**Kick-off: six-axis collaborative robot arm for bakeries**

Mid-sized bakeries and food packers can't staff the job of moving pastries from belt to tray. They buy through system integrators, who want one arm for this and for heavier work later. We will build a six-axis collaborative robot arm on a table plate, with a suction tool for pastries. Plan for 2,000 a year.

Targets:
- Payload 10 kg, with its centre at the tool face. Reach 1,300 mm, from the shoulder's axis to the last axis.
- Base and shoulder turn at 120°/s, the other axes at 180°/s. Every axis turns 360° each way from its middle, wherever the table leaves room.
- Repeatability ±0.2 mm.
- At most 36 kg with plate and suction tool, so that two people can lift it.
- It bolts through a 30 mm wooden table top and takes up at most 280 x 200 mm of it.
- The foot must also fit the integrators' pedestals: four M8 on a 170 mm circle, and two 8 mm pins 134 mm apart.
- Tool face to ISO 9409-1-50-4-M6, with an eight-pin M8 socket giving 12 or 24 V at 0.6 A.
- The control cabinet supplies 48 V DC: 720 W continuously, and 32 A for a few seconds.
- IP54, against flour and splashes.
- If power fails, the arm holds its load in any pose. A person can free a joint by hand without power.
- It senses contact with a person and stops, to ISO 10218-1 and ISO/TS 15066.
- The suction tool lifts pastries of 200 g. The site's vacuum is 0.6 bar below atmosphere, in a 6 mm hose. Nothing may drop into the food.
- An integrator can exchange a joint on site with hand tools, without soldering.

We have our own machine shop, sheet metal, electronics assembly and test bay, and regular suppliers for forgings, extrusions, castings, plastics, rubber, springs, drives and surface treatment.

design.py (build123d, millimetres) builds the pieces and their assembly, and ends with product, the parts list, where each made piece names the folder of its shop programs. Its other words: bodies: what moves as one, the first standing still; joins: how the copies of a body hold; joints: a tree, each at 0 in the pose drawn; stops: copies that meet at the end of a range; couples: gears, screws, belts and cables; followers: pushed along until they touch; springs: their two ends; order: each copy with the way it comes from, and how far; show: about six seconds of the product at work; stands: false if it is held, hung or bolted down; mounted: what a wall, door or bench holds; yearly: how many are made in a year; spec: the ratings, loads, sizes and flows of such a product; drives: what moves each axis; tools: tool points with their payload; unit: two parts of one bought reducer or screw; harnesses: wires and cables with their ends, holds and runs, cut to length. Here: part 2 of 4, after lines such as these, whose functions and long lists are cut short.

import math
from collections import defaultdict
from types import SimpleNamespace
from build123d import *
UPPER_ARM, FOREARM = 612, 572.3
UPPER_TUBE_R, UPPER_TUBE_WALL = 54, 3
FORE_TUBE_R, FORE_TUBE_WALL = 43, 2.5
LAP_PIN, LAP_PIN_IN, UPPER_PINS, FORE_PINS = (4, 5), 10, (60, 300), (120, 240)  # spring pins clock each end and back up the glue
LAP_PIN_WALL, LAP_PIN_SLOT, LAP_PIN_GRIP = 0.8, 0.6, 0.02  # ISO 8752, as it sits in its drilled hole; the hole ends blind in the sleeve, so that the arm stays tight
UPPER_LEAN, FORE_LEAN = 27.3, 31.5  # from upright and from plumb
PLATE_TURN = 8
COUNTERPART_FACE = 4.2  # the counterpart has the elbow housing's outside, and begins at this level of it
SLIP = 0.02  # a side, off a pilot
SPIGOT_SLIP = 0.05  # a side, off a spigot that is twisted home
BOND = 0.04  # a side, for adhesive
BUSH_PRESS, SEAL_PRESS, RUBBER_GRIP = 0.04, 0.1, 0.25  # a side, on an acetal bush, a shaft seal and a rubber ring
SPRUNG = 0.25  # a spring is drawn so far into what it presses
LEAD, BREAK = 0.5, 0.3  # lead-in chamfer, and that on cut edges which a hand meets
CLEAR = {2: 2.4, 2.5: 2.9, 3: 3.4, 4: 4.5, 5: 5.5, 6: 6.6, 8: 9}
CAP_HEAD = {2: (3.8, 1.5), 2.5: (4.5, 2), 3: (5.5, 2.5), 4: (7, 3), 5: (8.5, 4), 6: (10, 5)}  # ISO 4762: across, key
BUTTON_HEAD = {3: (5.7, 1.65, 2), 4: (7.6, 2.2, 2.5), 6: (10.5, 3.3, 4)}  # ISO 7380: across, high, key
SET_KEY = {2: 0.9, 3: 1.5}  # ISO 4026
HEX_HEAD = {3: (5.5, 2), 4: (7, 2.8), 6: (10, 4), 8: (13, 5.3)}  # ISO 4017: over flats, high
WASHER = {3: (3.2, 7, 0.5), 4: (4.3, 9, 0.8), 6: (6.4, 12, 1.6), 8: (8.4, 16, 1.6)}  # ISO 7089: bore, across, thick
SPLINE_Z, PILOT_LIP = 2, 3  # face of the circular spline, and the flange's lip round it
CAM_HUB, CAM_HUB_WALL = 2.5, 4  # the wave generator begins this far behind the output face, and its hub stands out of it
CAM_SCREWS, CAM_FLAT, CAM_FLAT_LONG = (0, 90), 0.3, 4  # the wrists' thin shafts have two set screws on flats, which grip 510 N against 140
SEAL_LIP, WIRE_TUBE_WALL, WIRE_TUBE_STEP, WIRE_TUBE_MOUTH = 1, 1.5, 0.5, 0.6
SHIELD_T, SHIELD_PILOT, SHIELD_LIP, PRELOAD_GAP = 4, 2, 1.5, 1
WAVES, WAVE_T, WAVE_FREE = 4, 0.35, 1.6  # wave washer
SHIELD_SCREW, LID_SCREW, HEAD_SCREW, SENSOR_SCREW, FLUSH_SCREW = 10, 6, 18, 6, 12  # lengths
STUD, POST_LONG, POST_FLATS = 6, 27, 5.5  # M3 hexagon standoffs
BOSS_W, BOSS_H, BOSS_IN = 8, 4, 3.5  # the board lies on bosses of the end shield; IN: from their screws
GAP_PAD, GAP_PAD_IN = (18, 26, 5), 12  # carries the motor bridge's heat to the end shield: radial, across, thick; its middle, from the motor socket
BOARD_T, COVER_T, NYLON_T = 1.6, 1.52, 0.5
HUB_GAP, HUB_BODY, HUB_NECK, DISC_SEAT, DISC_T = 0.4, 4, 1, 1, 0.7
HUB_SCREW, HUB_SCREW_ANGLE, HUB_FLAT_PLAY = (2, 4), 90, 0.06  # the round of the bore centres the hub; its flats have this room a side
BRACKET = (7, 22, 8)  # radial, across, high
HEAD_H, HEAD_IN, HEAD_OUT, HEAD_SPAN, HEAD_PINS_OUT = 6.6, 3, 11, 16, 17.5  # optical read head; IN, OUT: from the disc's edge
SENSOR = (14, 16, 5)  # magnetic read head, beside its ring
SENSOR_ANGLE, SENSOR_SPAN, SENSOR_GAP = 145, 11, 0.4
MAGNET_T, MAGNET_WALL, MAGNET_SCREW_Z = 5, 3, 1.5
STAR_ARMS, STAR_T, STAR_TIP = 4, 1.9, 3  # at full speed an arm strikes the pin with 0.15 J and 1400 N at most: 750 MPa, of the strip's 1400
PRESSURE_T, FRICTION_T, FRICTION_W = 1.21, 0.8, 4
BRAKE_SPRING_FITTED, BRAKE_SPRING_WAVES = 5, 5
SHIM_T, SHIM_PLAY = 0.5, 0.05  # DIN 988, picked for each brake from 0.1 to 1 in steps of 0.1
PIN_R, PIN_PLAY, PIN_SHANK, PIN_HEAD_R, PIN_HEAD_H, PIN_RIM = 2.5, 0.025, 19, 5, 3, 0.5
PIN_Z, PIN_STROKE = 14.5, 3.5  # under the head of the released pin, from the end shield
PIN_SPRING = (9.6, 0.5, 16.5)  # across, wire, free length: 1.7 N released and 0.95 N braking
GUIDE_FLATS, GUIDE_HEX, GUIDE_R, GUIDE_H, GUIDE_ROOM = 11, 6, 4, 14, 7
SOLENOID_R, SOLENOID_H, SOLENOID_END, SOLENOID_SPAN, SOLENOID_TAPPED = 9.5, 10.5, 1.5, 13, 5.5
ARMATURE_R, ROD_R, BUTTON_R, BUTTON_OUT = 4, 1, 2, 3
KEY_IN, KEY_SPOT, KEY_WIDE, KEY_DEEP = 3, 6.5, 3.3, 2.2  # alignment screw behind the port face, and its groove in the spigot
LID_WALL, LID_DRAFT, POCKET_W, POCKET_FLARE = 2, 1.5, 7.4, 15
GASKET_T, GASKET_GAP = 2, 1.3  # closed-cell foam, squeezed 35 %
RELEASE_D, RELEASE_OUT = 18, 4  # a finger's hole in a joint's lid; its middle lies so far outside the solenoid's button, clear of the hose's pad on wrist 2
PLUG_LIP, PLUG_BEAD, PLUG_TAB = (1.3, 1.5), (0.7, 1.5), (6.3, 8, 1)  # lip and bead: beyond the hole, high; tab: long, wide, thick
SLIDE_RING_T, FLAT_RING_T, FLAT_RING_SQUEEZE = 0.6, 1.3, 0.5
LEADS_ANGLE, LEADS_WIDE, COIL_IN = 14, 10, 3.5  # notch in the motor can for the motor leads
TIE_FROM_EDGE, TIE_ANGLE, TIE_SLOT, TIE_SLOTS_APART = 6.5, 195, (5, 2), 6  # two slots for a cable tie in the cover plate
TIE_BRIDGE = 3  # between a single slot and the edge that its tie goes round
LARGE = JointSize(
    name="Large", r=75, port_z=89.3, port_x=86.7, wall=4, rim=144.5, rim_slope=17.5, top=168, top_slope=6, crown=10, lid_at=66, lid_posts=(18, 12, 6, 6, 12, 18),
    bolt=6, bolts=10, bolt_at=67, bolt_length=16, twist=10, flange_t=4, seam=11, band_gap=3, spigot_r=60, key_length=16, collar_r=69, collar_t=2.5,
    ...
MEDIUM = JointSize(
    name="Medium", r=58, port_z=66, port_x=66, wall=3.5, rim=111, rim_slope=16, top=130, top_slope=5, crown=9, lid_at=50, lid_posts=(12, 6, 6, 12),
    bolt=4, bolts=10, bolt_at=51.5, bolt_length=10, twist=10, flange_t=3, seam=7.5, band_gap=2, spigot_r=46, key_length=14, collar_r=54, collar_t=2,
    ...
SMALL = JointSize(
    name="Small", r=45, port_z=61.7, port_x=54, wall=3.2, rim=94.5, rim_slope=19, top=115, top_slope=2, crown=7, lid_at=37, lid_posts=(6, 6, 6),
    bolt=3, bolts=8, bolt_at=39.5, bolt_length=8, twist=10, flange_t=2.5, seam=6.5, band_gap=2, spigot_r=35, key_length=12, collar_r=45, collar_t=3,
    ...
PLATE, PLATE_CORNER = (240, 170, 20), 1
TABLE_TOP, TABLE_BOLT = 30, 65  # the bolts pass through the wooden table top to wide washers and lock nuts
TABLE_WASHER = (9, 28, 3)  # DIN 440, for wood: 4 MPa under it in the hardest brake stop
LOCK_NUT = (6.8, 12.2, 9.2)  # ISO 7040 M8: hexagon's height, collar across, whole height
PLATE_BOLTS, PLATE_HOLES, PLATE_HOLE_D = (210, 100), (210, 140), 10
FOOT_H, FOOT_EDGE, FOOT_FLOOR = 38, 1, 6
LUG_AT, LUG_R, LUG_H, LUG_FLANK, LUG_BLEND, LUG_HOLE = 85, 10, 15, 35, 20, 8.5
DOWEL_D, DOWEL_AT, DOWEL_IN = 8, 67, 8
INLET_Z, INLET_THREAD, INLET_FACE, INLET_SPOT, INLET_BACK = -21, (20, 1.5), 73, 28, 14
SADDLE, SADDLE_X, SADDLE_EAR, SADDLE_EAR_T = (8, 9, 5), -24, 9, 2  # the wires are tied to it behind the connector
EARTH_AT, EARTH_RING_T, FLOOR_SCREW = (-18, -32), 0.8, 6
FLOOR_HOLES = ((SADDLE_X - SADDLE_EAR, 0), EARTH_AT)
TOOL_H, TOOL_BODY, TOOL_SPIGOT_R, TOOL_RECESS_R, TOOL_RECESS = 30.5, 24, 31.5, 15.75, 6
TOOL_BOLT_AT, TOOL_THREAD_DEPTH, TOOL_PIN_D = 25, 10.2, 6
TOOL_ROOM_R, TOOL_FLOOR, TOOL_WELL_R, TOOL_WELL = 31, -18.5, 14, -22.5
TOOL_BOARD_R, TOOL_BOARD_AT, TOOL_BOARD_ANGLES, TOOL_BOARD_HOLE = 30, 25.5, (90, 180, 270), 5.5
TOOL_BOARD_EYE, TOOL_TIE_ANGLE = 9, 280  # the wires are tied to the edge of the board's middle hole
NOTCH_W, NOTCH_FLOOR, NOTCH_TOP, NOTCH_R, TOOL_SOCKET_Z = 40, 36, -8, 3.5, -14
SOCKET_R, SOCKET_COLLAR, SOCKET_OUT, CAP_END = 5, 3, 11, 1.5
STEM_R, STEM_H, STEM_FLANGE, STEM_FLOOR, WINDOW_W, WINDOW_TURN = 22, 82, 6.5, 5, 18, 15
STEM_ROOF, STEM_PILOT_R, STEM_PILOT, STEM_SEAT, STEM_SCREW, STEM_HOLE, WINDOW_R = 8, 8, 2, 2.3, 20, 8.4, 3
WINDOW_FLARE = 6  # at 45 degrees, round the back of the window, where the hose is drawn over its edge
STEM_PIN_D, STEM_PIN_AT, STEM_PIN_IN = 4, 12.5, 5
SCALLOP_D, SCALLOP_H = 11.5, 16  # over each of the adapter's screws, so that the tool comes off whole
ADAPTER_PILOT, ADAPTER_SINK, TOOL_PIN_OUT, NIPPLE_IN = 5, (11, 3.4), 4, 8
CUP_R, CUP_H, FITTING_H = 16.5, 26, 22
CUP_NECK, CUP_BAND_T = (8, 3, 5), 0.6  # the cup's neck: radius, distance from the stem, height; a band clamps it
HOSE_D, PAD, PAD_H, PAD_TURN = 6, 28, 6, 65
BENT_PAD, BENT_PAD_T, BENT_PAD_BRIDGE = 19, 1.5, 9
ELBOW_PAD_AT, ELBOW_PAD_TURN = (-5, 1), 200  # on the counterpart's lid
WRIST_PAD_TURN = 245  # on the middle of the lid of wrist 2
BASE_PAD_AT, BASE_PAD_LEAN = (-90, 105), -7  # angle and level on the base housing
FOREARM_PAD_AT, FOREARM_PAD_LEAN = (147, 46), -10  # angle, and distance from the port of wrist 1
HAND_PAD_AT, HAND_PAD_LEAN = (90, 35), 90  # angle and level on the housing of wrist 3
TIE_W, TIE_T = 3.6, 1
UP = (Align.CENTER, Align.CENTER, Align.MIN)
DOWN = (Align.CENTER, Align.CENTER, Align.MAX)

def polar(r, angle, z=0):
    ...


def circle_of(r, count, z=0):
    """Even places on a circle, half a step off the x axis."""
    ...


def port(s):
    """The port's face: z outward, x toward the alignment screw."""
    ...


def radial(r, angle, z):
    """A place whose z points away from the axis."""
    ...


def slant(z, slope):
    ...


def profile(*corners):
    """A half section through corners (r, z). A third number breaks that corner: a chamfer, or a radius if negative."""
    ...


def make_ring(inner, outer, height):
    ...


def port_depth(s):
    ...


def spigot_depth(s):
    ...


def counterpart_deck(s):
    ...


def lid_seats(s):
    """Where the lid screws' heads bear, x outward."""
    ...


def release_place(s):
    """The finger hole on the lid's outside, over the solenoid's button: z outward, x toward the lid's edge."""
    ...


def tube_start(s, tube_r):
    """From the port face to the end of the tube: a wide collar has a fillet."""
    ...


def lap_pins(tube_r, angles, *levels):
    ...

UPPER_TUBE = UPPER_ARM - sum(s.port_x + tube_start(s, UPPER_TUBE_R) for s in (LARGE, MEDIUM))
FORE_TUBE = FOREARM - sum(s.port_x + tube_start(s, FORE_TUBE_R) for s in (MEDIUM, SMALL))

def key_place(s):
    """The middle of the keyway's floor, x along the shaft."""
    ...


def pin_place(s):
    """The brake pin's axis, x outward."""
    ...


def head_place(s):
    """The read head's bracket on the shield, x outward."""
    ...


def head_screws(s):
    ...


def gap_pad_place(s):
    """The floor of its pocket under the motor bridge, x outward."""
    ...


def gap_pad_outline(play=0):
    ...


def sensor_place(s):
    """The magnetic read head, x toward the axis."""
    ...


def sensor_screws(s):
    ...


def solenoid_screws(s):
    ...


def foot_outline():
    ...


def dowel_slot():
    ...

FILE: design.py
def make_foot(s=LARGE):
    """Its top face is z = 0; the connector stands on -x."""
    with BuildPart() as foot:
        extrude(Pos(0, 0, -FOOT_H) * foot_outline(), LUG_H)
        Cylinder(s.r, FOOT_H, align=DOWN)
        chamfer(foot.edges().group_by(Axis.Z)[-1], FOOT_EDGE)
        revolve(profile((0, 0), (s.spigot_r + LEAD, 0), (s.spigot_r, -LEAD), (s.spigot_r, FOOT_FLOOR - FOOT_H), (0, FOOT_FLOOR - FOOT_H)), Axis.Z, mode=Mode.SUBTRACT)
        with Locations(circle_of(s.bolt_at, s.bolts)):
            Hole(s.bolt / 2, port_depth(s))
        with Locations(circle_of(LUG_AT, 4)):
            Hole(LUG_HOLE / 2)
        with Locations(*FLOOR_HOLES):
            Hole(2)
        with Locations((0, DOWEL_AT, -FOOT_H)):
            Cylinder(DOWEL_D / 2, DOWEL_IN + 1, align=UP, mode=Mode.SUBTRACT)
        extrude(Pos(0, -DOWEL_AT, -FOOT_H) * dowel_slot(), DOWEL_IN + 1, mode=Mode.SUBTRACT)
        with Locations(radial(s.r + 1, 0, -KEY_IN)):
            Cylinder(1.5, s.r - s.spigot_r + 3, align=DOWN, mode=Mode.SUBTRACT)
        with Locations(radial(INLET_FACE, 180, INLET_Z)):
            Cylinder(INLET_SPOT / 2, 5, align=UP, mode=Mode.SUBTRACT)
            Cylinder(INLET_THREAD[0] / 2, s.r - s.spigot_r + 3, align=DOWN, mode=Mode.SUBTRACT)
    return foot.part


def make_tool_flange(s=SMALL):
    """Its joint face is z = 0, its tool face ISO 9409-1-50-4-M6; the M8 socket stands in a notch on +x."""
    seat = -spigot_depth(s) - 1.5
    with BuildPart() as flange:
        revolve(profile((0, TOOL_WELL), (TOOL_WELL_R, TOOL_WELL), (TOOL_WELL_R, TOOL_FLOOR, LEAD), (TOOL_ROOM_R, TOOL_FLOOR), (TOOL_ROOM_R, seat), (s.spigot_r, seat), (s.spigot_r, 0, LEAD),
                        (s.r, 0, LEAD), (s.r, -TOOL_BODY, 1.5), (TOOL_SPIGOT_R, -TOOL_BODY), (TOOL_SPIGOT_R, -TOOL_H, LEAD), (TOOL_RECESS_R, -TOOL_H, LEAD),
                        (TOOL_RECESS_R, TOOL_RECESS - TOOL_H), (0, TOOL_RECESS - TOOL_H)), Axis.Z)
        with Locations(circle_of(s.bolt_at, s.bolts)):
            Hole(s.bolt / 2, port_depth(s))
        with Locations([polar(TOOL_BOARD_AT, angle, TOOL_FLOOR) for angle in TOOL_BOARD_ANGLES]):
            Cylinder(1.5, TOOL_BOARD_HOLE, align=DOWN, mode=Mode.SUBTRACT)
        with Locations(circle_of(TOOL_BOLT_AT, 4, -TOOL_H)):
            Cylinder(3, TOOL_THREAD_DEPTH, align=UP, mode=Mode.SUBTRACT)
        with Locations((TOOL_BOLT_AT, 0, -TOOL_H)):
            Cylinder(TOOL_PIN_D / 2, TOOL_RECESS + 0.5, align=UP, mode=Mode.SUBTRACT)
        with BuildSketch(Plane.YZ.offset(NOTCH_FLOOR)):
            with Locations((0, NOTCH_TOP)):
                RectangleRounded(NOTCH_W, TOOL_H, NOTCH_R, align=(Align.CENTER, Align.MAX))
        extrude(amount=s.r, mode=Mode.SUBTRACT)
        with Locations(radial(NOTCH_FLOOR, 0, TOOL_SOCKET_Z)):
            Cylinder(4, NOTCH_FLOOR - TOOL_ROOM_R + 2, align=DOWN, mode=Mode.SUBTRACT)
        with Locations(radial(s.r + 1, 0, -KEY_IN)):
            Cylinder(1.5, s.r - s.spigot_r + 3, align=DOWN, mode=Mode.SUBTRACT)
    return flange.part


def make_tool_board():
    with BuildPart() as board:
        with BuildSketch():
            Circle(TOOL_BOARD_R)
            Circle(TOOL_BOARD_EYE, mode=Mode.SUBTRACT)
            with PolarLocations(TOOL_BOARD_EYE + TIE_BRIDGE + TIE_SLOT[1] / 2, 1, TOOL_TIE_ANGLE):
                SlotOverall(*TIE_SLOT, rotation=90, mode=Mode.SUBTRACT)
            with Locations((TOOL_BOARD_R, 0)):
                RectangleRounded(12, 11, 1, mode=Mode.SUBTRACT)
            with Locations([polar(TOOL_BOARD_AT, angle) for angle in TOOL_BOARD_ANGLES]):
                Circle(1.6, mode=Mode.SUBTRACT)
        extrude(amount=BOARD_T)
    return board.part


def make_tool_adapter():
    """Fits ISO 9409-1-50-4-M6; z = 0 on the tool face. Both dowels stand in blind holes, so that neither can drop into the food."""
    pilot, floor = TOOL_RECESS_R - SLIP, STEM_FLANGE - STEM_SEAT
    with BuildPart() as adapter:
        revolve(profile((3, -ADAPTER_PILOT), (pilot, -ADAPTER_PILOT, LEAD), (pilot, 0), (TOOL_SPIGOT_R, 0, 0.3), (TOOL_SPIGOT_R, STEM_FLANGE, 0.3),
                        (STEM_PILOT_R, STEM_FLANGE), (STEM_PILOT_R, floor), (3, floor)), Axis.Z)
        with Locations(circle_of(TOOL_BOLT_AT, 4, STEM_FLANGE)):
            CounterBoreHole(CLEAR[6] / 2, ADAPTER_SINK[0] / 2, ADAPTER_SINK[1])
        with Locations((TOOL_BOLT_AT, 0)):
            Cylinder(TOOL_PIN_D / 2 + 0.05, TOOL_PIN_OUT + 0.5, align=UP, mode=Mode.SUBTRACT)
        with Locations(polar(STEM_PIN_AT, 90 - WINDOW_TURN, STEM_FLANGE)):
            Hole(STEM_PIN_D / 2, STEM_PIN_IN)
    return adapter.part


def stem_window(short=0):
    with BuildSketch() as window:
        with Locations((0, STEM_FLANGE + STEM_ROOF)):
            RectangleRounded(WINDOW_W, STEM_H - STEM_FLOOR - STEM_ROOF - STEM_FLANGE - short, WINDOW_R, align=(Align.CENTER, Align.MIN))
    return window.sketch


def scallops():
    return [Rot(0, 0, WINDOW_TURN) * p for p in circle_of(TOOL_BOLT_AT, 4, STEM_FLANGE)]


def make_stem():
    """One screw holds it to the adapter; its key comes through the nipple's hole. The hose comes in through the window."""
    pilot, end = STEM_PILOT_R - SPIGOT_SLIP, STEM_FLANGE - STEM_PILOT
    with BuildPart() as stem:
        revolve(profile((0, end), (pilot, end, LEAD), (pilot, STEM_FLANGE), (STEM_R, STEM_FLANGE, LEAD), (STEM_R, STEM_H, 1.5), (0, STEM_H)), Axis.Z)
        extrude(Plane.YZ * stem_window(), STEM_R + 1, both=True, mode=Mode.SUBTRACT)
        throat = stem_window(WINDOW_FLARE)
        loft([Plane.YZ.offset(WINDOW_FLARE - STEM_R) * throat, Plane.YZ.offset(-STEM_R - 1) * offset(throat, WINDOW_FLARE + 1, mode=Mode.PRIVATE)], ruled=True, mode=Mode.SUBTRACT)
        with Locations((0, 0, STEM_H)):
            CounterBoreHole(CLEAR[6] / 2, STEM_HOLE / 2, STEM_FLOOR)
        with Locations((0, STEM_PIN_AT, STEM_FLANGE)):
            Cylinder(STEM_PIN_D / 2 + 0.05, STEM_PIN_IN + 0.5, align=UP, mode=Mode.SUBTRACT)
        with Locations(scallops()):
            Cylinder(SCALLOP_D / 2, SCALLOP_H, align=UP, mode=Mode.SUBTRACT)
    return stem.part


# ---- Bought: the strain wave gear (hat type, with crossed roller bearing), motor, brake and encoders
def ring_groove(ring, z, way):
    """Half section of the groove for an O-ring (bore, cord) in a face at z."""
    middle, wide, deep = (ring[0] + ring[1]) / 2, 0.68 * ring[1], 0.78 * ring[1] * way
    return profile((middle - wide, z), (middle + wide, z), (middle + wide, z + deep), (middle - wide, z + deep))


def raceway(s, r):
    """The vee that the crossed rollers fill."""
    middle, vee = s.race_z + s.race_h / 2, s.race_h / 8
    return [(r, middle - vee), (r + vee, middle), (r, middle + vee)]


def make_flexspline(s):
    under, inside = s.gear_top - s.brim_t, s.teeth_r - 0.6
    with BuildPart() as flexspline:
        revolve(profile((inside, CAM_HUB), (s.teeth_r, CAM_HUB), (s.teeth_r, under), (s.gear_r - 0.2, under), (s.gear_r - 0.2, s.gear_top, 0.3),
                        (s.brim_ring[0] / 2 - 1.5, s.gear_top), (s.brim_ring[0] / 2 - 1.5, under + 0.6), (inside, under + 0.6)), Axis.Z)
        revolve(ring_groove(s.brim_ring, s.gear_top, -1), Axis.Z, mode=Mode.SUBTRACT)
        with Locations(circle_of(s.gear_bolt_at, s.gear_bolts, s.gear_top)):
            Hole(CLEAR[s.gear_bolt] / 2)
    return flexspline.part


def make_output_bearing_outer(s):
    top = s.race_z + s.race_h
    with BuildPart() as ring:
        revolve(profile((s.race_r, s.race_z), *raceway(s, s.race_r), (s.race_r, top), (s.gear_r - SLIP, top, 0.3), (s.gear_r - SLIP, s.race_z, 0.3)), Axis.Z)
        with Locations(circle_of(s.gear_bolt_at, s.gear_bolts, top)):
            Hole(CLEAR[s.gear_bolt] / 2)
    return ring.part


def make_output_bearing_inner(s):
    low, top, outer = SPLINE_Z + s.teeth_h, s.race_z + s.race_h - 0.6, s.race_r - 0.05
    with BuildPart() as ring:
        revolve(profile((outer, low), *raceway(s, outer), (outer, top), (s.teeth_r + 1.5, top), (s.teeth_r + 1.5, low)), Axis.Z)
    return ring.part


def make_circular_spline(s):
    top = SPLINE_Z + s.teeth_h
    with BuildPart() as spline:
        revolve(profile((s.teeth_r + 0.1, SPLINE_Z), (s.spline_r - SLIP, SPLINE_Z, LEAD), (s.spline_r - SLIP, top), (s.teeth_r + 0.1, top)), Axis.Z)
        revolve(ring_groove(s.spline_ring, SPLINE_Z, 1), Axis.Z, mode=Mode.SUBTRACT)
        with Locations(circle_of(s.out_bolt_at, s.out_bolts, top)):
            Hole(s.gear_bolt / 2)
    return spline.part


def make_wave_generator(s):
    hub_r, outer, top, low = s.end_r + CAM_HUB_WALL, s.teeth_r - 0.7, CAM_HUB + s.teeth_h, 0 if s.cam_key else -CAM_HUB
    with BuildPart() as cam:
        revolve(profile((s.end_r, low), (hub_r, low), (hub_r, CAM_HUB + 0.5), (outer, CAM_HUB + 0.5, LEAD), (outer, top, LEAD), (0.7 * outer, top),
                        (0.7 * outer, top - s.teeth_h / 2), (hub_r, top - s.teeth_h / 2), (hub_r, top), (s.end_r, top, LEAD)), Axis.Z)
        if s.cam_key:
            with Locations(key_place(s)):
                Box(2 * top, s.cam_key[0], s.cam_key[0] + 0.2, align=UP, mode=Mode.SUBTRACT)
        else:
            with Locations([radial(0, angle, 0) for angle in CAM_SCREWS]):
                Cylinder(1.5, hub_r + 1, align=UP, mode=Mode.SUBTRACT)
    return cam.part


def make_stator(s):
    bore, outer, coil = s.rotor_r + 0.5, s.stator_r - BOND, s.stator_r - COIL_IN
    with BuildPart() as stator:
        revolve(profile((bore, 0), (bore + 0.7, 0), (bore + 0.7, -s.turns_h, -2), (coil, -s.turns_h, -2), (coil, 0), (outer, 0), (outer, s.stack_h), (coil, s.stack_h),
                        (coil, s.stack_h + s.turns_h, -2), (bore + 0.7, s.stack_h + s.turns_h, -2), (bore + 0.7, s.stack_h), (bore, s.stack_h)), Axis.Z)
    return stator.part


def make_rotor(s):
    with BuildPart() as rotor:
        with BuildSketch():
            Circle(s.rotor_r)
            Circle(s.bearing_mid - 0.4, mode=Mode.SUBTRACT)
            with PolarLocations(s.rotor_r, 10):
                Rectangle(4, 1.5, mode=Mode.SUBTRACT)  # gaps between the magnets
        extrude(amount=s.stack_h)
    return rotor.part


def ball_track(s, r):
    middle = s.bearing_h / 2
    return [(r, middle - 1), (r - 0.7, middle - 0.6), (r - 0.7, middle + 0.6), (r, middle + 1)]


def make_bearing_inner(s):
    with BuildPart() as ring:
        revolve(profile((s.shaft_r, 0, 0.3), (s.bearing_mid, 0), *ball_track(s, s.bearing_mid), (s.bearing_mid, s.bearing_h), (s.shaft_r, s.bearing_h, 0.3)), Axis.Z)
    return ring.part


def make_bearing_outer(s):
    with BuildPart() as ring:
        revolve(profile((s.bearing_mid + 0.2, 0), (s.bearing_r, 0, 0.3), (s.bearing_r, s.bearing_h, 0.3), (s.bearing_mid + 0.2, s.bearing_h), *ball_track(s, s.bearing_mid + 0.2)[::-1]), Axis.Z)
    return ring.part


def make_lip_seal(shaft_r, bore_r, height):
    inner, outer = shaft_r - RUBBER_GRIP, bore_r + SEAL_PRESS
    with BuildPart() as seal:
        revolve(profile((outer, 0, LEAD), (outer, height), (outer - 1, height), (outer - 1, 1), (inner + 1.4, 1), (inner + 0.8, height), (inner, height), (inner, height - 1), (inner + 0.8, 0)), Axis.Z)
    return seal.part


def make_o_ring(bore, cord):
    with BuildPart() as ring:
        Torus((bore + cord) / 2, cord / 2)
    return ring.part


def wave(inner, outer, high, thick, waves):
    """One turn of a wave spring."""
    def rim(r):
        spots = [polar(r, 60 * k / waves, (high - thick) * math.sin(math.radians(30 * k)) ** 2) for k in range(6 * waves)]
        return Edge.make_spline(spots, periodic=True, parameters=list(range(len(spots) + 1)))

    return Solid.extrude(Face.make_surface_from_curves(rim(inner), rim(outer)), (0, 0, thick))


def make_preload_washer(s):
    """Wave washer, drawn a little into the end shield"""
    with BuildPart() as spring:
        add(wave(s.bearing_mid + 0.3, s.bearing_r - 0.4, PRELOAD_GAP + SPRUNG, WAVE_T, WAVES))
    return spring.part


def make_brake_spring(s):
    """Crest-to-crest wave spring, drawn a little into the pressure plate"""
    touch = 0.1
    pitch = (BRAKE_SPRING_FITTED + SPRUNG - touch) / s.spring_turns
    with BuildPart() as spring:
        for k in range(s.spring_turns):
            stagger = touch * (k % 2)
            with Locations(Pos(0, 0, k * pitch) * Rot(0, 0, k * 180 / BRAKE_SPRING_WAVES)):
                add(wave(s.end_r + 0.5 + stagger, s.spring_r - stagger, pitch + touch, s.spring_t, BRAKE_SPRING_WAVES))
    return spring.part


def make_pin_spring():
    across, wire, _ = PIN_SPRING
    return make_ring(across / 2 - wire, across / 2, PIN_Z - GUIDE_HEX)


def make_brake_shim(s):
    return make_ring(s.end_r + SHIM_PLAY, s.shim_r, SHIM_T)


def make_gap_pad():
    """Drawn at its free thickness."""
    with BuildPart() as pad:
        extrude(gap_pad_outline(), GAP_PAD[2])
    return pad.part


def make_friction_washer(s):
    return make_ring(s.end_r + 0.25, s.end_r + FRICTION_W, FRICTION_T)


def make_encoder_disc(s):
    return make_ring(s.spring_r, s.disc_r, DISC_T)


def make_magnet_ring(s):
    with BuildPart() as ring:
        add(make_ring(s.tube_r, s.magnet_r, MAGNET_T))
        with Locations(radial(0, 0, MAGNET_SCREW_Z)):
            Cylinder(1, s.magnet_r + 1, align=UP, mode=Mode.SUBTRACT)
    return ring.part


def make_circlip(s):
    with BuildPart() as clip:
        with BuildSketch():
            with Locations((-0.5, 0)):
                Circle(s.clip_r + 1.9)
            Circle(s.clip_r, mode=Mode.SUBTRACT)
            with Locations((s.end_r, 0)):
                Rectangle(8, 2, mode=Mode.SUBTRACT)
        extrude(amount=s.clip_t)
    return clip.part


def make_solenoid():
    """Hangs under the cover plate, z = 0. While it has current, its rod holds the brake pin down, clear of the star."""
    floor, rod, room, button = SOLENOID_END - SOLENOID_H, ROD_R + 0.05, ARMATURE_R + 0.1, BUTTON_R + 0.05
    with BuildPart() as solenoid:
        revolve(profile((rod, -SOLENOID_H), (SOLENOID_R, -SOLENOID_H, LEAD), (SOLENOID_R, 0), (button, 0), (button, -SOLENOID_END), (room, -SOLENOID_END), (room, floor), (rod, floor)), Axis.Z)
        with GridLocations(SOLENOID_SPAN, 0, 2, 1):
            Hole(1, SOLENOID_TAPPED)
    return solenoid.part


def make_plunger():
    """Its upper end stands through the cover plate as a button: a finger on it frees the brake without power."""
    tip, top = PIN_Z + PIN_HEAD_H - BOSS_H - BOARD_T - POST_LONG, COVER_T + BUTTON_OUT
    low, high = SOLENOID_END - SOLENOID_H, -SOLENOID_END - PIN_STROKE
    with BuildPart() as plunger:
        revolve(profile((0, tip), (ROD_R, tip, 0.2), (ROD_R, low), (ARMATURE_R, low), (ARMATURE_R, high), (BUTTON_R, high), (BUTTON_R, top, -0.8), (0, top)), Axis.Z)
    return plunger.part


def make_optical_head():
    """Forked read head; z = 0 on its bracket. Its five legs reach down to the board."""
    slot, drop, legs = BOSS_H + BOARD_T + HUB_GAP + HUB_BODY + DISC_T / 2 - BRACKET[2], BRACKET[2] - BOSS_H - BOARD_T, HEAD_PINS_OUT - HEAD_OUT
    with BuildPart() as head:
        with BuildSketch():
            Polygon((3.5, 11), (-5, 11), (-9, 6), (-HEAD_OUT - HEAD_IN, 6), (-HEAD_OUT - HEAD_IN, -6), (-9, -6), (-5, -11), (3.5, -11), align=None)
            with GridLocations(0, HEAD_SPAN, 1, 2):
                Circle(CLEAR[2.5] / 2, mode=Mode.SUBTRACT)
        extrude(amount=HEAD_H)
        with Locations((-HEAD_OUT - HEAD_IN, 0, slot)):
            Box(2 * HEAD_IN + 2, 14, 1.8, mode=Mode.SUBTRACT)
        for k in range(-2, 3):
            with BuildSketch(Plane.XZ.offset(2.54 * k)):
                Polygon((3, 2), (3, 1.5), (legs - 0.25, 1.5), (legs - 0.25, -drop), (legs + 1, -drop), (legs + 1, 0.5 - drop), (legs + 0.25, 0.5 - drop), (legs + 0.25, 2), align=None)
            extrude(amount=0.3, both=True)
    return head.part


def make_magnetic_head():
    with BuildPart() as head:
        Box(*SENSOR, align=DOWN)
        with Locations((-3, SENSOR_SPAN / 2), (-3, -SENSOR_SPAN / 2)):
            Hole(1)
    return head.part


# ---- Bought: fasteners, sockets and pneumatics
def hexagon(flats, z):
    with BuildSketch(Plane.XY.offset(z)) as sketch:
        RegularPolygon(flats / 2, 6, major_radius=False)
    return sketch.sketch


def make_cap_screw(d, length):
    across, key = CAP_HEAD[d]
    with BuildPart() as screw:
        revolve(profile((0, -length), (d / 2, -length, 0.12 * d), (d / 2, 0), (across / 2, 0), (across / 2, d, 0.1 * d), (0, d)), Axis.Z)
        extrude(hexagon(key, d), -0.55 * d, mode=Mode.SUBTRACT)
    return screw.part


def make_button_screw(d, length):
    across, high, key = BUTTON_HEAD[d]
    with BuildPart() as screw:
        revolve(profile((0, -length), (d / 2, -length, min(0.12 * d, 0.6)), (d / 2, 0), (across / 2, 0), (across / 2, 0.2 * high), (0.39 * across, 0.75 * high, -d / 2), (0.22 * across, high), (0, high)), Axis.Z)
        extrude(hexagon(key, high), -0.6 * high, mode=Mode.SUBTRACT)
    return screw.part


def make_set_screw(d, length):
    with BuildPart() as screw:
        revolve(profile((0, -length), (d / 2, -length, 0.12 * d), (d / 2, 0), (0, 0)), Axis.Z)
        extrude(hexagon(SET_KEY[d], 0), -1.2, mode=Mode.SUBTRACT)
    return screw.part


def make_hex_screw(d, length, captive_washer=False):
    (flats, high), under = HEX_HEAD[d], WASHER[d][2] if captive_washer else 0
    with BuildPart() as screw:
        extrude(hexagon(flats, under), high)
        revolve(profile((0, under), (0.6 * flats, under, 0.1 * flats), (0.6 * flats, under + high, 0.1 * flats), (0, under + high)), Axis.Z, mode=Mode.INTERSECT)
        revolve(profile((0, under - length), (d / 2, under - length, min(0.12 * d, 0.6)), (d / 2, under), (0, under)), Axis.Z)
        if captive_washer:
            Cylinder(WASHER[d][1] / 2, under, align=UP)
    return screw.part


def make_washer(d):
    return make_ring(WASHER[d][0] / 2, WASHER[d][1] / 2, WASHER[d][2])


def make_table_washer():
    bore, across, thick = TABLE_WASHER
    return make_ring(bore / 2, across / 2, thick)


def make_lock_nut():
    body, collar, high = LOCK_NUT
    with BuildPart() as nut:
        extrude(hexagon(HEX_HEAD[8][0], 0), body)
        revolve(profile((0, body), (collar / 2, body), (collar / 2 - 0.9, high), (0, high)), Axis.Z)
        Hole(4)
    return nut.part


def make_dowel(d, length):
    with BuildPart() as dowel:
        revolve(profile((0, 0), (d / 2, 0, 0.1 * d), (d / 2, length, 0.1 * d), (0, length)), Axis.Z)
    return dowel.part


def make_lap_pin():
    outer, inner, length = LAP_PIN[0] / 2 + LAP_PIN_GRIP, LAP_PIN[0] / 2 - LAP_PIN_WALL, LAP_PIN[1]
    with BuildPart() as pin:
        revolve(profile((inner, 0), (outer, 0, 0.4), (outer, length, 0.4), (inner, length)), Axis.Z)
        with Locations((outer, 0, 0)):
            Box(2 * outer, LAP_PIN_SLOT, length, align=UP, mode=Mode.SUBTRACT)
    return pin.part


def standoff_depth(length):
    return min(length - 1, STUD + 2)


def make_standoff(length):
    with BuildPart() as post:
        extrude(hexagon(POST_FLATS, 0), length)
        revolve(profile((0, -STUD), (1.5, -STUD, 0.36), (1.5, 0), (0, 0)), Axis.Z)
        with Locations((0, 0, length)):
            Hole(1.5, standoff_depth(length))
    return post.part


def make_base_connector():
    """M23 panel receptacle on an M20 x 1.5 thread."""
    with BuildPart() as connector:
        revolve(profile((0, -INLET_BACK), (10, -INLET_BACK, 1), (10, 0), (12.5, 0), (12.5, 16, LEAD), (11.5, 16), (11.5, 28, LEAD), (10, 28), (10, 16), (0, 16)), Axis.Z)
        extrude(hexagon(24, 0), 6)
        with Locations(circle_of(5.5, 6, 16)):
            Cylinder(1, 8, align=UP)
    return connector.part


def make_tool_socket():
    """M8 panel connector, eight pins."""
    with BuildPart() as socket:
        revolve(profile((0, -6), (4, -6, 0.4), (4, 0), (SOCKET_R, 0), (SOCKET_R, SOCKET_COLLAR), (4, SOCKET_COLLAR), (4, SOCKET_OUT, 0.4), (3, SOCKET_OUT), (3, 5), (0, 5)), Axis.Z)
        with Locations(*circle_of(2, 7, 5), (0, 0, 5)):
            Cylinder(0.3, 4.5, align=UP)
    return socket.part


def make_socket_cap():
    """Shuts the tool socket, which the suction tool doesn't use."""
    mouth, top = SOCKET_COLLAR + 1, SOCKET_OUT + CAP_END
    with BuildPart() as cap:
        revolve(profile((4, mouth), (SOCKET_R, mouth, 0.3), (SOCKET_R, top, -CAP_END), (0, top), (0, SOCKET_OUT), (4, SOCKET_OUT)), Axis.Z)
    return cap.part


def make_hose_fitting():
    """Push-in fitting; it stands on the stem's floor, where the cup's nipple screws into it."""
    with BuildPart() as fitting:
        extrude(hexagon(11, 0), 8)
        Cylinder(5.4, FITTING_H, align=UP)
        revolve(profile((0, 0), (4, 0), (4, NIPPLE_IN + 1.5), (2, NIPPLE_IN + 1.5), (2, FITTING_H - 1), (HOSE_D / 2, FITTING_H - 1), (HOSE_D / 2, FITTING_H), (0, FITTING_H)), Axis.Z, mode=Mode.SUBTRACT)
    return fitting.part


def make_cup_nipple():
    with BuildPart() as nipple:
        extrude(hexagon(13, 0), 3)
        revolve(profile((0, -STEM_FLOOR - NIPPLE_IN), (4, -STEM_FLOOR - NIPPLE_IN, LEAD), (4, 9.5), (4.7, 9.5), (3.7, 11.5), (0, 11.5)), Axis.Z)
        Hole(2)
    return nipple.part


def make_suction_cup():
    """One and a half bellows; z = 0 at the stem."""
    with BuildPart() as cup:
        revolve(profile((3.8, 3), (8, 3), (8, 8), (CUP_R + 0.8, 13.5, -0.8), (9.5, 19, -0.8), (CUP_R, CUP_H - 0.8), (CUP_R, CUP_H), (CUP_R - 1, CUP_H),
                        (7.3, 19, -1), (CUP_R - 2.2, 13.5), (7, 9.5), (3.8, 9.5)), Axis.Z)
    return cup.part


def make_cup_band():
    """One-ear clamp round the cup's neck, with its ear pinched."""
    r, _, high = CUP_NECK
    inner, outer = r - RUBBER_GRIP, r - RUBBER_GRIP + CUP_BAND_T
    with BuildPart() as band:
        add(make_ring(inner, outer, high))
        with Locations((outer - 0.3, 0, 0)):
            Box(2.5, 4, high, align=(Align.MIN, Align.CENTER, Align.MIN))
    return band.part


def make_release_plug():
    """Shuts the finger hole in a lid; z = 0 on the lid's outside. Its bead hooks behind the wall, and its tab stands a little off the lid."""
    hole, (lip, high), (bead, deep) = RELEASE_D / 2, PLUG_LIP, PLUG_BEAD
    neck_r, inner, low = hole + RUBBER_GRIP, hole - 1.5, -LID_WALL - deep
    with BuildPart() as plug:
        revolve(profile((0, 0), (0, high), (hole + lip, high), (hole + lip, 0), (neck_r, 0), (neck_r, -LID_WALL), (hole + bead, -LID_WALL), (hole - 0.3, low), (inner, low), (inner, 0)), Axis.Z)
        with Locations((hole, 0, high - PLUG_TAB[2])):
            Box(*PLUG_TAB, align=(Align.MIN, Align.CENTER, Align.MIN))
    return plug.part


def make_tie_saddle():
    """Screw-on mount: the wires lie along x, and the tie passes under its bridge."""
    with BuildPart() as saddle:
        with BuildSketch():
            with Locations((-SADDLE_EAR / 2, 0)):
                SlotCenterToCenter(SADDLE_EAR, SADDLE[1])
        extrude(amount=SADDLE_EAR_T)
        Box(*SADDLE, align=UP)
        with Locations((0, 0, SADDLE_EAR_T)):
            Box(TIE_W + 1, SADDLE[1], 1.6, align=UP, mode=Mode.SUBTRACT)
        with Locations((-SADDLE_EAR, 0)):
            Hole(CLEAR[4] / 2)
    return saddle.part


def make_tie_pad():
    """Self-adhesive mount; the tie passes under its bridge along x."""
    with BuildPart() as pad:
        with BuildSketch():
            RectangleRounded(PAD, PAD, 2, rotation=PAD_TURN)
        extrude(amount=2)
        with BuildSketch(Plane.XY.offset(2)):
            Rectangle(PAD - 4, PAD - 4, rotation=PAD_TURN)
        with BuildSketch(Plane.XY.offset(PAD_H)):
            Rectangle(7, 7, rotation=PAD_TURN)
        loft()
        with Locations((0, 0, PAD_H - 3)):
            Box(PAD, TIE_W + 1, 1.6, align=UP, mode=Mode.SUBTRACT)
            with GridLocations(PAD + HOSE_D, 0, 2, 1):
                Box(PAD, TIE_W + 1, PAD_H, align=UP, mode=Mode.SUBTRACT)
    return pad.part


def make_bent_pad(r, lean):
    """Pliable self-adhesive mount, bent to a barrel of radius r. The hose lies along y, and leans from the barrel's axis; the tie passes under the bridge."""
    with BuildPart() as pad:
        with Locations(Rot(0, 0, -lean) * Pos(0, BENT_PAD, -r) * Rot(90, 0, 0)):
            add(make_ring(r, r + BENT_PAD_T, 2 * BENT_PAD))
        Box(BENT_PAD, BENT_PAD, 2 * PAD_H, mode=Mode.INTERSECT)
        with Locations((0, 0, PAD_H)):
            Box(HOSE_D, BENT_PAD_BRIDGE, PAD_H - BENT_PAD_T / 2, align=DOWN)
        with Locations((0, 0, PAD_H - 3)):
            Box(BENT_PAD, TIE_W + 1, 1.6, align=UP, mode=Mode.SUBTRACT)
    return pad.part


def make_hose_tie(tail, tail_rise, tail_lean):
    """A cable tie round the hose and the pad's bridge, with its tail left on."""
    low, high = PAD_H - 1.4, PAD_H + HOSE_D
    head = (HOSE_D / 2 + 2.5, PAD_H + 1)
    with BuildPart() as tie:
        with BuildSketch(Plane.XZ):
            with Locations((0, (low + high) / 2)):
                RectangleRounded(HOSE_D + 2 * TIE_T, high - low + 2 * TIE_T, 1.5)
            with Locations(head):
                RectangleRounded(4.5, 4.5, 0.8, rotation=tail_rise)
            with Locations((0, (low + high) / 2)):
                Rectangle(HOSE_D, high - low, mode=Mode.SUBTRACT)
        extrude(amount=TIE_W / 2, both=True)
        with Locations(Pos(head[0], 0, head[1]) * Rot(0, 0, tail_lean) * Rot(0, -tail_rise, 0)):
            Box(tail, TIE_W, TIE_T, align=(Align.MIN, Align.CENTER, Align.CENTER))
    return tie.part


# ---- The chain of joints. seat: the face that a joint's output is screwed to; case: its housing; angle: the controller's, as drawn; torques in Nm.
# Rated is the motor's lasting torque through a gear of 75 %, 250, 121 and 42 Nm, or the gear's limit for lasting load, 281, 140 and 39, where that is less.
# Stretched level with 10 kg the shoulder is asked 240 Nm, and the elbow 111 with the load 100 off the flange.
def joint(name, size, seat, case, housed_in, turns, angle, rated, peak, speed):
    return SimpleNamespace(name=name, size=size, seat=seat, case=case, body=housed_in, output=turns, rotor=f"{name} rotor", pin=f"{name} brake pin", clutch=f"{name} brake star",
                           release=f"{name} solenoid", angle=angle, rated=rated, peak=peak, speed=speed)


FLIP = Rot(180, 0, 0)
TABLE_Z = TABLE_BOLT - PLATE[2]
TABLE = Pos(0, 0, TABLE_Z) * Rot(0, 0, PLATE_TURN)
FOOT = TABLE * Pos(0, 0, PLATE[2] + FOOT_H) * Rot(0, 0, 180)
CASE_1 = Pos(FOOT.position) * Rot(0, 0, 90)
CASE_2 = CASE_1 * port(LARGE) * Rot(0, 0, -UPPER_LEAN)

CASE_3 = CASE_2 * Pos(UPPER_ARM, 0, LARGE.port_z - MEDIUM.port_z) * Rot(0, 0, 180)
SEAT_3 = CASE_3 * Rot(0, 0, 180 + UPPER_LEAN + FORE_LEAN)
COUNTERPART = SEAT_3 * Rot(0, 180, 0) * Pos(0, 0, -COUNTERPART_FACE)
CASE_4 = COUNTERPART * Pos(FOREARM, 0, MEDIUM.port_z - SMALL.port_z) * Rot(0, 0, 180)
SEAT_4 = CASE_4 * Rot(0, 0, FORE_LEAN - 90)
CASE_5 = SEAT_4 * port(SMALL).inverse()
SEAT_5 = CASE_5 * Rot(0, 0, -90)
CASE_6 = SEAT_5 * port(SMALL).inverse()
TOOL = CASE_6 * Rot(0, 0, -90)
TOOL_FACE = TOOL * Pos(0, 0, -TOOL_H) * FLIP

BASE = joint("base", LARGE, FOOT, CASE_1, "shoulder link", "stand", -PLATE_TURN, 250, 330, 120)
SHOULDER = joint("shoulder", LARGE, CASE_1 * port(LARGE), CASE_2, "upper arm", "shoulder link", -90 - UPPER_LEAN, 250, 330, 120)
ELBOW = joint("elbow", MEDIUM, SEAT_3, CASE_3, "upper arm", "forearm", UPPER_LEAN + FORE_LEAN - 180, 120, 150, 180)
WRIST_1 = joint("wrist 1", SMALL, SEAT_4, CASE_4, "forearm", "wrist 1 link", -FORE_LEAN, 39, 56, 180)
WRIST_2 = joint("wrist 2", SMALL, SEAT_5, CASE_5, "wrist 1 link", "wrist 2 link", 90, 39, 56, 180)
WRIST_3 = joint("wrist 3", SMALL, TOOL, CASE_6, "wrist 2 link", "tool", 0, 39, 56, 180)
JOINTS = (BASE, SHOULDER, ELBOW, WRIST_1, WRIST_2, WRIST_3)
RATIO, TRAVEL = 101, 360

PLACES, BODIES, JOINS, ORDER = defaultdict(list), defaultdict(list), [], []


def put(piece, body, *places):
    """Places copies of a piece on a body, and gives their names."""
    first = len(PLACES[piece])
    PLACES[piece] += places
    names = [f"{piece}-{first + k + 1}" for k in range(len(places))]
    BODIES[body] += names
    return names


def point(frame, *local):
    return [round(v, 3) for v in (frame * Pos(*local)).position]


def way(frame, *local):
    return [round(v, 6) for v in (frame * Pos(*local)).position - frame.position]


def step(names, frame, travel):
    """Pieces that come along a frame's z: from above, or from below if travel is negative."""
    return {"put": names, "from": way(frame, 0, 0, math.copysign(1, travel)), "travel": abs(travel)}


def join(how, one, other):
    JOINS.extend([a, b, how] for a in one for b in other)


def build_joint(j):
    """Places the pieces of one joint module, and gives the steps that build it on the bench."""
    s, case, seat, size = j.size, j.case, j.seat, j.size.name

    def at(z):
        return case * Pos(0, 0, z)

    def down(names):
        return step(names, case, s.top)

    def up(names):
        return step(names, case, -s.top - 20)

    def ring_of(piece, r, count, z):
        return put(piece, j.body, *(case * p for p in circle_of(r, count, z)))

    # motor
    j.housing = put(f"{size} housing", j.body, case)
    seal = put(f"{size} shaft seal", j.body, at(s.gear_top + SEAL_LIP + s.seal_h) * FLIP)
    j.stator = put(f"{size} stator", j.body, at(s.stack_z))
    shaft = put(f"{size} motor shaft", j.rotor, case)
    j.magnets = put(f"{size} rotor", j.rotor, at(s.stack_z))
    inner = put(f"{size} motor bearing inner ring", j.rotor, at(s.front_z), at(s.rear_z))
    outer = put(f"{size} motor bearing outer ring", j.body, at(s.front_z), at(s.rear_z))
    preload = put(f"{size} preload washer", j.body, at(s.rear_z + s.bearing_h))
    j.shield = put(f"{size} end shield", j.body, case)
    join("press", seal, j.housing)
    join("glue", j.stator, j.housing)
    join("glue", j.magnets, shaft)
    join("press", inner, shaft)
    join("glue", outer[1:], j.shield)  # cures under the wave washer's preload, and then takes the cam's thrust of up to 330 N; shield and rotor come out as one
    steps = [{"put": j.housing}, down(seal), down(j.stator),
             {"group": j.rotor, "steps": [{"put": shaft}, down(j.magnets), up([inner[0], outer[0]]), down([inner[1], outer[1]])]},
             down([f"@{j.rotor}"]), down(preload), down(j.shield), down(ring_of("Shield screw", s.lid_at, s.shield_bolts, s.deck))]

    # gear and output
    j.cam = put(f"{size} wave generator", j.rotor, case)
    j.flexspline = put(f"{size} flexspline", j.body, case)
    j.spline = put(f"{size} circular spline", j.output, seat)
    races = put(f"{size} output bearing outer ring", j.body, case) + put(f"{size} output bearing inner ring", j.output, seat)
    if s.cam_key:
        key, cam_clip = put(f"{size} cam key", j.rotor, case * key_place(s)), put(f"{size} circlip", j.rotor, at(-s.clip_t) * Rot(0, 0, 180))
        join("press", key, shaft)
        join("snap", cam_clip, shaft)
        steps.append({"put": key, "path": [way(case, 5, 0, 0), way(case, 0, 0, -30)]})
        fix_cam = [up(cam_clip)]
    else:
        fix_cam = [step(put("Cam set screw", j.rotor, p), p, 10) for p in (case * radial(s.end_r + CAM_HUB_WALL - CAM_FLAT, angle, 0) for angle in CAM_SCREWS)]
    j.flange = put(f"{size} output flange", j.output, seat)
    out_seal = put(f"{size} output seal", j.output, seat * Pos(0, 0, s.shaft_foot))
    j.tube = put(f"{size} wire tube", j.output, seat)
    join("press", out_seal, j.flange)
    join("glue", j.tube, j.flange)
    steps += [up(put(f"{size} brim O-ring", j.body, at(s.gear_top - 0.39 * s.brim_ring[1]))), up(j.flexspline + races + j.spline + j.cam),
              up(put(f"{size} gear screw", j.body, *(case * p * FLIP for p in circle_of(s.gear_bolt_at, s.gear_bolts, s.race_z)))),
              *fix_cam, up(put(f"{size} spline O-ring", j.output, seat * Pos(0, 0, SPLINE_Z + 0.39 * s.spline_ring[1]))),
              {"group": f"{j.name} output", "steps": [{"put": j.flange}, down(out_seal), down(j.tube)]}, up([f"@{j.name} output"]),
              up(put(f"{size} output screw", j.output, *(seat * p * FLIP for p in circle_of(s.out_bolt_at, s.out_bolts, -spigot_depth(s)))))]

    # board and motor encoder
    pin = at(s.deck) * pin_place(s)
    j.guide = put("Brake pin guide", j.body, pin)
    j.board = put(f"{size} drive board", j.body, at(s.board_z))
    hub = put(f"{size} encoder hub", j.rotor, at(s.hub_z))
    hub_screw = case * radial(s.flats / 2 + HUB_SCREW[1], HUB_SCREW_ANGLE, s.hub_z + HUB_BODY / 2)
    disc = put(f"{size} encoder disc", j.rotor, at(s.disc_z))
    head = put("Optical read head", j.body, at(s.deck + BRACKET[2]) * head_place(s))
    join("glue", disc, hub)
    join("solder", head, j.board)
    steps += [down(j.guide), down(put("Gap pad", j.body, case * gap_pad_place(s))), down(j.board), down(ring_of(f"Standoff {POST_LONG} mm", s.lid_at, len(s.lid_posts), s.board_top)),
              down(hub), step(put("Hub set screw", j.rotor, hub_screw), hub_screw, 2 * HUB_SCREW[1]),
              down(disc), down(put("Read head bracket", j.body, at(s.deck) * head_place(s))),
              {"put": head, "path": [way(case, polar(HEAD_IN + 1, s.head_angle)), way(case, 0, 0, s.r)]},
              down(put("Read head screw", j.body, *(at(s.deck + BRACKET[2] + HEAD_H) * p for p in head_screws(s))))]

    j.spring = put("Brake pin spring", j.body, pin * Pos(0, 0, GUIDE_HEX))
    j.brake_pin = put("Brake pin", j.pin, pin * Pos(0, 0, PIN_Z))
    plates = put(f"{size} pressure plate", j.rotor, at(s.pressure_z), at(s.clip_z - PRESSURE_T))
    j.linings = put(f"{size} friction washer", j.rotor, at(s.star_z - FRICTION_T), at(s.star_z + STAR_T))
    clip = put(f"{size} circlip", j.rotor, at(s.clip_z))
    j.star = put(f"{size} brake star", j.clutch, at(s.star_z) * Rot(0, 0, s.pin_angle + 180 / STAR_ARMS))
    join("snap", clip, shaft)
    for side, plate, lining, comes in zip(("lower", "upper"), plates, j.linings, (down, up)):
        join("glue", [lining], [plate])
        steps.append({"group": f"{j.name} {side} lining", "steps": [{"put": [plate]}, comes([lining])]})
    steps += [down(j.spring), down(j.brake_pin), down(put(f"{size} brake shim", j.rotor, at(s.shim_z))), down(put(f"{size} brake spring", j.rotor, at(s.spring_z))),
              down([f"@{j.name} lower lining"]), down(j.star), down([f"@{j.name} upper lining"]), down(clip)]

    # output encoder and cover plate. This encoder only has to tell the motor's turn, within 1.8 degrees; the fine position is the optical one's.
    ring = at(s.magnet_z) * Rot(0, 0, s.pin_angle)
    ring_screw = ring * radial(s.magnet_r - BOND, 0, MAGNET_SCREW_Z)
    j.cover = put(f"{size} cover plate", j.body, at(s.cover_z))
    bush = put(f"{size} tube bush", j.body, at(s.cover_z))
    j.sensor = put("Magnetic read head", j.body, at(s.cover_z) * sensor_place(s))
    j.solenoid = put("Brake solenoid", j.body, at(s.cover_z) * pin_place(s))
    j.plunger = put("Solenoid plunger", j.release, at(s.cover_z) * pin_place(s))
    join("press", bush, j.cover)
    cover = [{"put": j.cover}, up(bush), up(j.sensor), down(put("Sensor screw", j.body, *(at(s.cover_top) * p for p in sensor_screws(s)))),
             up(j.solenoid + j.plunger), down(put("Solenoid screw", j.body, *(at(s.cover_top) * p for p in solenoid_screws(s))))]
    return steps + [down(put(f"{size} magnet ring", j.output, ring)), step(put("Ring set screw", j.output, ring_screw), ring_screw, s.r),
                    {"group": f"{j.name} cover", "steps": cover}, down([f"@{j.name} cover"]), lid_posts(s, case, j.body)]


def lid_posts(s, case, body):
    return step([name for angle, post in zip(s.lid_angles, s.lid_posts) for name in put(f"Standoff {post} mm", body, case * Pos(polar(s.lid_at, angle, s.cover_top)))], case, 30)


def build_tube(name, body, tube, tube_r, length, angles, ends):
    """A tube with its two ends (piece, size, place), which are pinned while the glue is wet. Gives the pins."""
    near, far = (put(piece, body, place) for piece, _, place in ends)
    start = ends[0][2] * Pos(0, 0, tube_start(ends[0][1], tube_r))
    pipe = put(tube, body, start)
    holes = [start * p * Pos(0, 0, -LAP_PIN[1]) for p in lap_pins(tube_r, angles, LAP_PIN_IN, length - LAP_PIN_IN)]
    pins = put("Lap pin", body, *holes)
    join("glue", near + far, pipe)
    join("press", pins, pipe)
    ORDER.append({"group": name, "steps": [{"put": pipe}, step(near, ends[0][2], -40), step(far, ends[1][2], -40), *(step([pin], hole, 10) for pin, hole in zip(pins, holes))]})
    return pins


def keyhole_screws(s, face, body):
    """They are only started at this step; a spanner tightens them through the seam once the flange is twisted home"""
    return step(put(f"{s.name} keyhole screw", body, *(face * p for p in circle_of(s.bolt_at, s.bolts, s.flange_t))), face, 30)


def twist_on(group, s, face, flange_comes):
    """The flange passes over the screw heads and is twisted home; or the port, with its screws, comes to the flange."""
    sense = 1 if flange_comes else -1
    ORDER.append({**step([f"@{group}"], face, 40 * sense), "turn": {"at": point(face), "axis": way(face, 0, 0, 1), "angle": -sense * s.twist}})


def align_port(s, face, body):
    place = face * radial(s.key_seat, 0, -KEY_IN)
    ORDER.append(step(put(f"{s.name} alignment screw", body, place), place, 20))


def align_flush(s, face, body):
    place = face * radial(s.spigot_r - KEY_DEEP - KEY_WIDE / 2 + FLUSH_SCREW, 0, -KEY_IN)
    ORDER.append(step(put("Alignment set screw", body, place), place, 25))


def close_seam(j):
    """Once the screws are tight, the cut slide ring is opened and laid round the seam. The rubber ring, which has waited on the neck before the joint, is rolled onto it."""
    s = j.size
    for band, z in (("slide ring", 0), ("flat ring", -FLAT_RING_SQUEEZE / 2)):
        ORDER.append({"put": put(f"{s.name} {band}", j.output, j.seat * Pos(0, 0, s.flange_t + z)), "in_place": "opened"})


def close_tube_end(end, s, face, body):
    align_port(s, face, body)
    ring = put(f"{s.name} end ring", body, face)
    join("press", ring, [f"{end}-1"])  # a closed ring, stretched on until its bead drops into the groove
    ORDER.append({"put": ring, "in_place": "opened"})


def close_lid(s, case, body, release=True):
    gasket = put(f"{s.name} lid gasket", body, case * Location(slant(s.rim, s.rim_slope).offset((GASKET_GAP - GASKET_T) / 2)))
    lid = put(f"{s.name} lid" if release else "Counterpart lid", body, case)
    washers = put("Lid sealing washer", body, *(case * seat for seat in lid_seats(s)))
    screws = put("Lid screw", body, *(case * seat * Pos(0, 0, NYLON_T) for seat in lid_seats(s)))
    ORDER.extend(step(names, case, 60) for names in (gasket, lid, washers, screws))
    if release:
        place = case * release_place(s)
        plug = put("Release plug", body, place)
        join("press", plug, lid)
        ORDER.append(step(plug, place, 20))
    return lid


def on_plate(piece, places, z):
    return step(put(piece, "stand", *(TABLE * Pos(0, 0, z) * p for p in places)), TABLE, 50)


# plate and foot
plate = put("Table plate", "stand", TABLE)
dowels = on_plate("Foot dowel", GridLocations(0, 2 * DOWEL_AT, 1, 2), PLATE[2] - DOWEL_IN)
join("press", dowels["put"], plate)  # all dowels are m6 in H7, tapped in, and shut in by blind holes at both ends
INLET = FOOT * radial(INLET_FACE, 180, INLET_Z)
table_bolts = on_plate("Table bolt", GridLocations(*PLATE_BOLTS, 2, 2), PLATE[2])
table_nuts = [step(put(piece, "stand", *(TABLE * p * Pos(0, 0, -TABLE_TOP - under) * FLIP for p in GridLocations(*PLATE_BOLTS, 2, 2))), TABLE, -20)
              for piece, under in (("Table washer", 0), ("Table nut", TABLE_WASHER[2]))]
FOOT_INSIDE = FOOT * Pos(0, 0, FOOT_FLOOR - FOOT_H)
ORDER += [{"put": plate}, table_bolts, *table_nuts, dowels, step(put("Foot", "stand", FOOT), FOOT, 30),
          on_plate("Foot washer", circle_of(LUG_AT, 4), PLATE[2] + LUG_H), on_plate("Foot bolt", circle_of(LUG_AT, 4), PLATE[2] + LUG_H + WASHER[8][2]),
          step(put("Base connector", "stand", INLET), INLET, 30), step(put("Tie saddle", "stand", FOOT_INSIDE * Pos(SADDLE_X, 0, 0)), FOOT, FOOT_H),
          *(step(put(piece, "stand", FOOT_INSIDE * Pos(*hole, z)), FOOT, FOOT_H) for piece, hole, z in zip(("Saddle screw", "Earth screw"), FLOOR_HOLES, (SADDLE_EAR_T, EARTH_RING_T)))]

# base and shoulder stand on their outputs
for j, align in ((BASE, align_flush), (SHOULDER, align_port)):
    ORDER += [keyhole_screws(LARGE, j.seat, j.output), {"group": j.name, "steps": build_joint(j)}]
    twist_on(j.name, LARGE, j.seat, True)
    align(LARGE, j.seat, j.output)
    close_seam(j)

# upper arm and elbow
UPPER_ENDS = (("Shoulder tube end", LARGE, CASE_2 * port(LARGE)), ("Elbow tube end", MEDIUM, CASE_3 * port(MEDIUM)))
ORDER.append(keyhole_screws(*UPPER_ENDS[0][1:], "upper arm"))
upper_pins = build_tube("upper tube", "upper arm", "Upper arm tube", UPPER_TUBE_R, UPPER_TUBE, UPPER_PINS, UPPER_ENDS)
twist_on("upper tube", *UPPER_ENDS[0][1:], True)
close_tube_end(*UPPER_ENDS[0], "upper arm")
ORDER.append({"group": ELBOW.name, "steps": [*build_joint(ELBOW), keyhole_screws(*UPPER_ENDS[1][1:], "upper arm")]})
twist_on(ELBOW.name, *UPPER_ENDS[1][1:], False)
close_tube_end(*UPPER_ENDS[1], "upper arm")

# counterpart and forearm
counterpart_posts = put(f"Standoff {POST_LONG} mm", "forearm", *(COUNTERPART * p for p in circle_of(MEDIUM.lid_at, len(MEDIUM.lid_posts), counterpart_deck(MEDIUM))))
ORDER.append({"group": "counterpart", "steps": [
    {"put": put("Elbow counterpart", "forearm", COUNTERPART)}, step(counterpart_posts, COUNTERPART, 60),
    lid_posts(MEDIUM, COUNTERPART, "forearm"), keyhole_screws(MEDIUM, ELBOW.seat, "forearm")]})
twist_on("counterpart", MEDIUM, ELBOW.seat, False)
align_flush(MEDIUM, ELBOW.seat, "forearm")
close_seam(ELBOW)
FORE_ENDS = (("Forearm tube end", MEDIUM, COUNTERPART * port(MEDIUM)), ("Wrist tube end", SMALL, CASE_4 * port(SMALL)))
ORDER.append(keyhole_screws(*FORE_ENDS[0][1:], "forearm"))
fore_pins = build_tube("forearm tube", "forearm", "Forearm tube", FORE_TUBE_R, FORE_TUBE, FORE_PINS, FORE_ENDS)
twist_on("forearm tube", *FORE_ENDS[0][1:], True)
close_tube_end(*FORE_ENDS[0], "forearm")

# the wrists hang by their ports
for j, before in ((WRIST_1, None), (WRIST_2, WRIST_1), (WRIST_3, WRIST_2)):
    face = j.case * port(SMALL)
    ORDER.append({"group": j.name, "steps": [*build_joint(j), keyhole_screws(SMALL, face, j.body)]})
    twist_on(j.name, SMALL, face, False)
    if before:
        align_port(SMALL, face, j.body)
        close_seam(before)
    else:
        close_tube_end(*FORE_ENDS[1], j.body)

# tool flange
TOOL_SOCKET = TOOL * radial(NOTCH_FLOOR, 0, TOOL_SOCKET_Z)
TOOL_POSTS = [TOOL * Pos(polar(TOOL_BOARD_AT, angle, TOOL_FLOOR)) for angle in TOOL_BOARD_ANGLES]
ORDER.append({"group": "tool flange", "steps": [
    {"put": put("Tool flange", "tool", TOOL)}, step(put("Board washer", "tool", *TOOL_POSTS), TOOL, 30),
    step(put("Tool board", "tool", TOOL * Pos(0, 0, TOOL_FLOOR + NYLON_T)), TOOL, 30),
    step(put("Tool board screw", "tool", *(p * Pos(0, 0, NYLON_T + BOARD_T) for p in TOOL_POSTS)), TOOL, 30),
    *(step(put(piece, "tool", TOOL_SOCKET), TOOL_SOCKET, 20) for piece in ("Tool socket", "Socket cap")), keyhole_screws(SMALL, TOOL, "tool")]})
twist_on("tool flange", SMALL, TOOL, False)
align_flush(SMALL, TOOL, "tool")
close_seam(WRIST_3)

# lids
for j in JOINTS:
    j.lid = close_lid(j.size, j.case, j.body)
counterpart_lid = close_lid(MEDIUM, COUNTERPART, "forearm", release=False)

# the suction tool is built on the bench, and goes on and off by its four screws
STEM = TOOL_FACE * Rot(0, 0, -WINDOW_TURN)
STEM_END = STEM * Pos(0, 0, STEM_H)
FITTING = STEM_END * Pos(0, 0, -STEM_FLOOR) * FLIP
tool_dowel = put("Tool dowel", "tool", TOOL_FACE * Pos(TOOL_BOLT_AT, 0, -TOOL_RECESS))
nipple, cup = put("Cup nipple", "tool", STEM_END), put("Suction cup", "tool", STEM_END)
cup_band = put("Cup band", "tool", STEM_END * Pos(0, 0, CUP_NECK[1]))  # laid round the neck before the cup is pushed on, then pinched
adapter = put("Tool adapter", "tool", TOOL_FACE)
stem_dowel = put("Stem dowel", "tool", STEM * Pos(0, STEM_PIN_AT, STEM_FLANGE - STEM_PIN_IN))
stem_screw = [put(piece, "tool", STEM * Pos(0, 0, STEM_FLANGE + STEM_ROOF + z)) for piece, z in (("Stem washer", 0), ("Stem screw", WASHER[6][2]))]
join("press", tool_dowel, ["Tool flange-1"])
join("press", stem_dowel, adapter)
join("press", cup, nipple)
join("press", cup_band, cup)
ORDER += [{"group": "suction tool", "steps": [
    {"put": adapter}, step(stem_dowel, STEM, 20), step(put("Stem", "tool", STEM), STEM, 20),
    *({"put": names, "path": [way(STEM, 0, 0, STEM_SCREW + 4), way(STEM, 40, 0, 0)]} for names in stem_screw),
    {"put": put("Hose fitting", "tool", FITTING), "from": way(STEM, 1, 0, 0), "travel": 40}, step(nipple, STEM, 20),
    {"group": "suction cup", "steps": [{"put": cup}, step(cup_band, STEM, -20)]}, step(["@suction cup"], STEM, 20)]},
    step(tool_dowel, TOOL_FACE, 20), step(["@suction tool"], TOOL_FACE, 20),
    *({"put": put("Adapter screw", "tool", TOOL_FACE * p * Pos(0, 0, STEM_FLANGE - ADAPTER_SINK[1])), "path": [way(TOOL_FACE, 0, 0, SCALLOP_H - 2), way(TOOL_FACE, p.position)]}
      for p in circle_of(TOOL_BOLT_AT, 4))]

# pads and ties for the hose
ELBOW_PAD = COUNTERPART * Location(slant(MEDIUM.top, MEDIUM.top_slope)) * Rot(0, 0, ELBOW_PAD_TURN) * Pos(*ELBOW_PAD_AT)
WRIST_PAD = CASE_5 * Location(slant(SMALL.top, SMALL.top_slope)) * Rot(0, 0, WRIST_PAD_TURN)
for place, body, lid, tie in ((ELBOW_PAD, "forearm", counterpart_lid, "Elbow hose tie"), (WRIST_PAD, WRIST_2.body, WRIST_2.lid, "Wrist hose tie")):
    pad, band = put("Tie pad", body, place), put(tie, body, place)
    join("glue", pad, lid)  # by the pad's own pressure-sensitive tape
    join("tie", band, pad)
    ORDER += [step(pad, place, 20), {"put": band, "in_place": "tied"}]
BASE_PAD = BASE.case * radial(LARGE.r, *BASE_PAD_AT) * Rot(0, 0, 90 + BASE_PAD_LEAN)
FOREARM_PAD = WRIST_1.case * port(SMALL) * radial(FORE_TUBE_R, *FOREARM_PAD_AT) * Rot(0, 0, 90 + FOREARM_PAD_LEAN)
HAND_PAD = WRIST_3.case * radial(SMALL.r, *HAND_PAD_AT) * Rot(0, 0, 90 + HAND_PAD_LEAN)
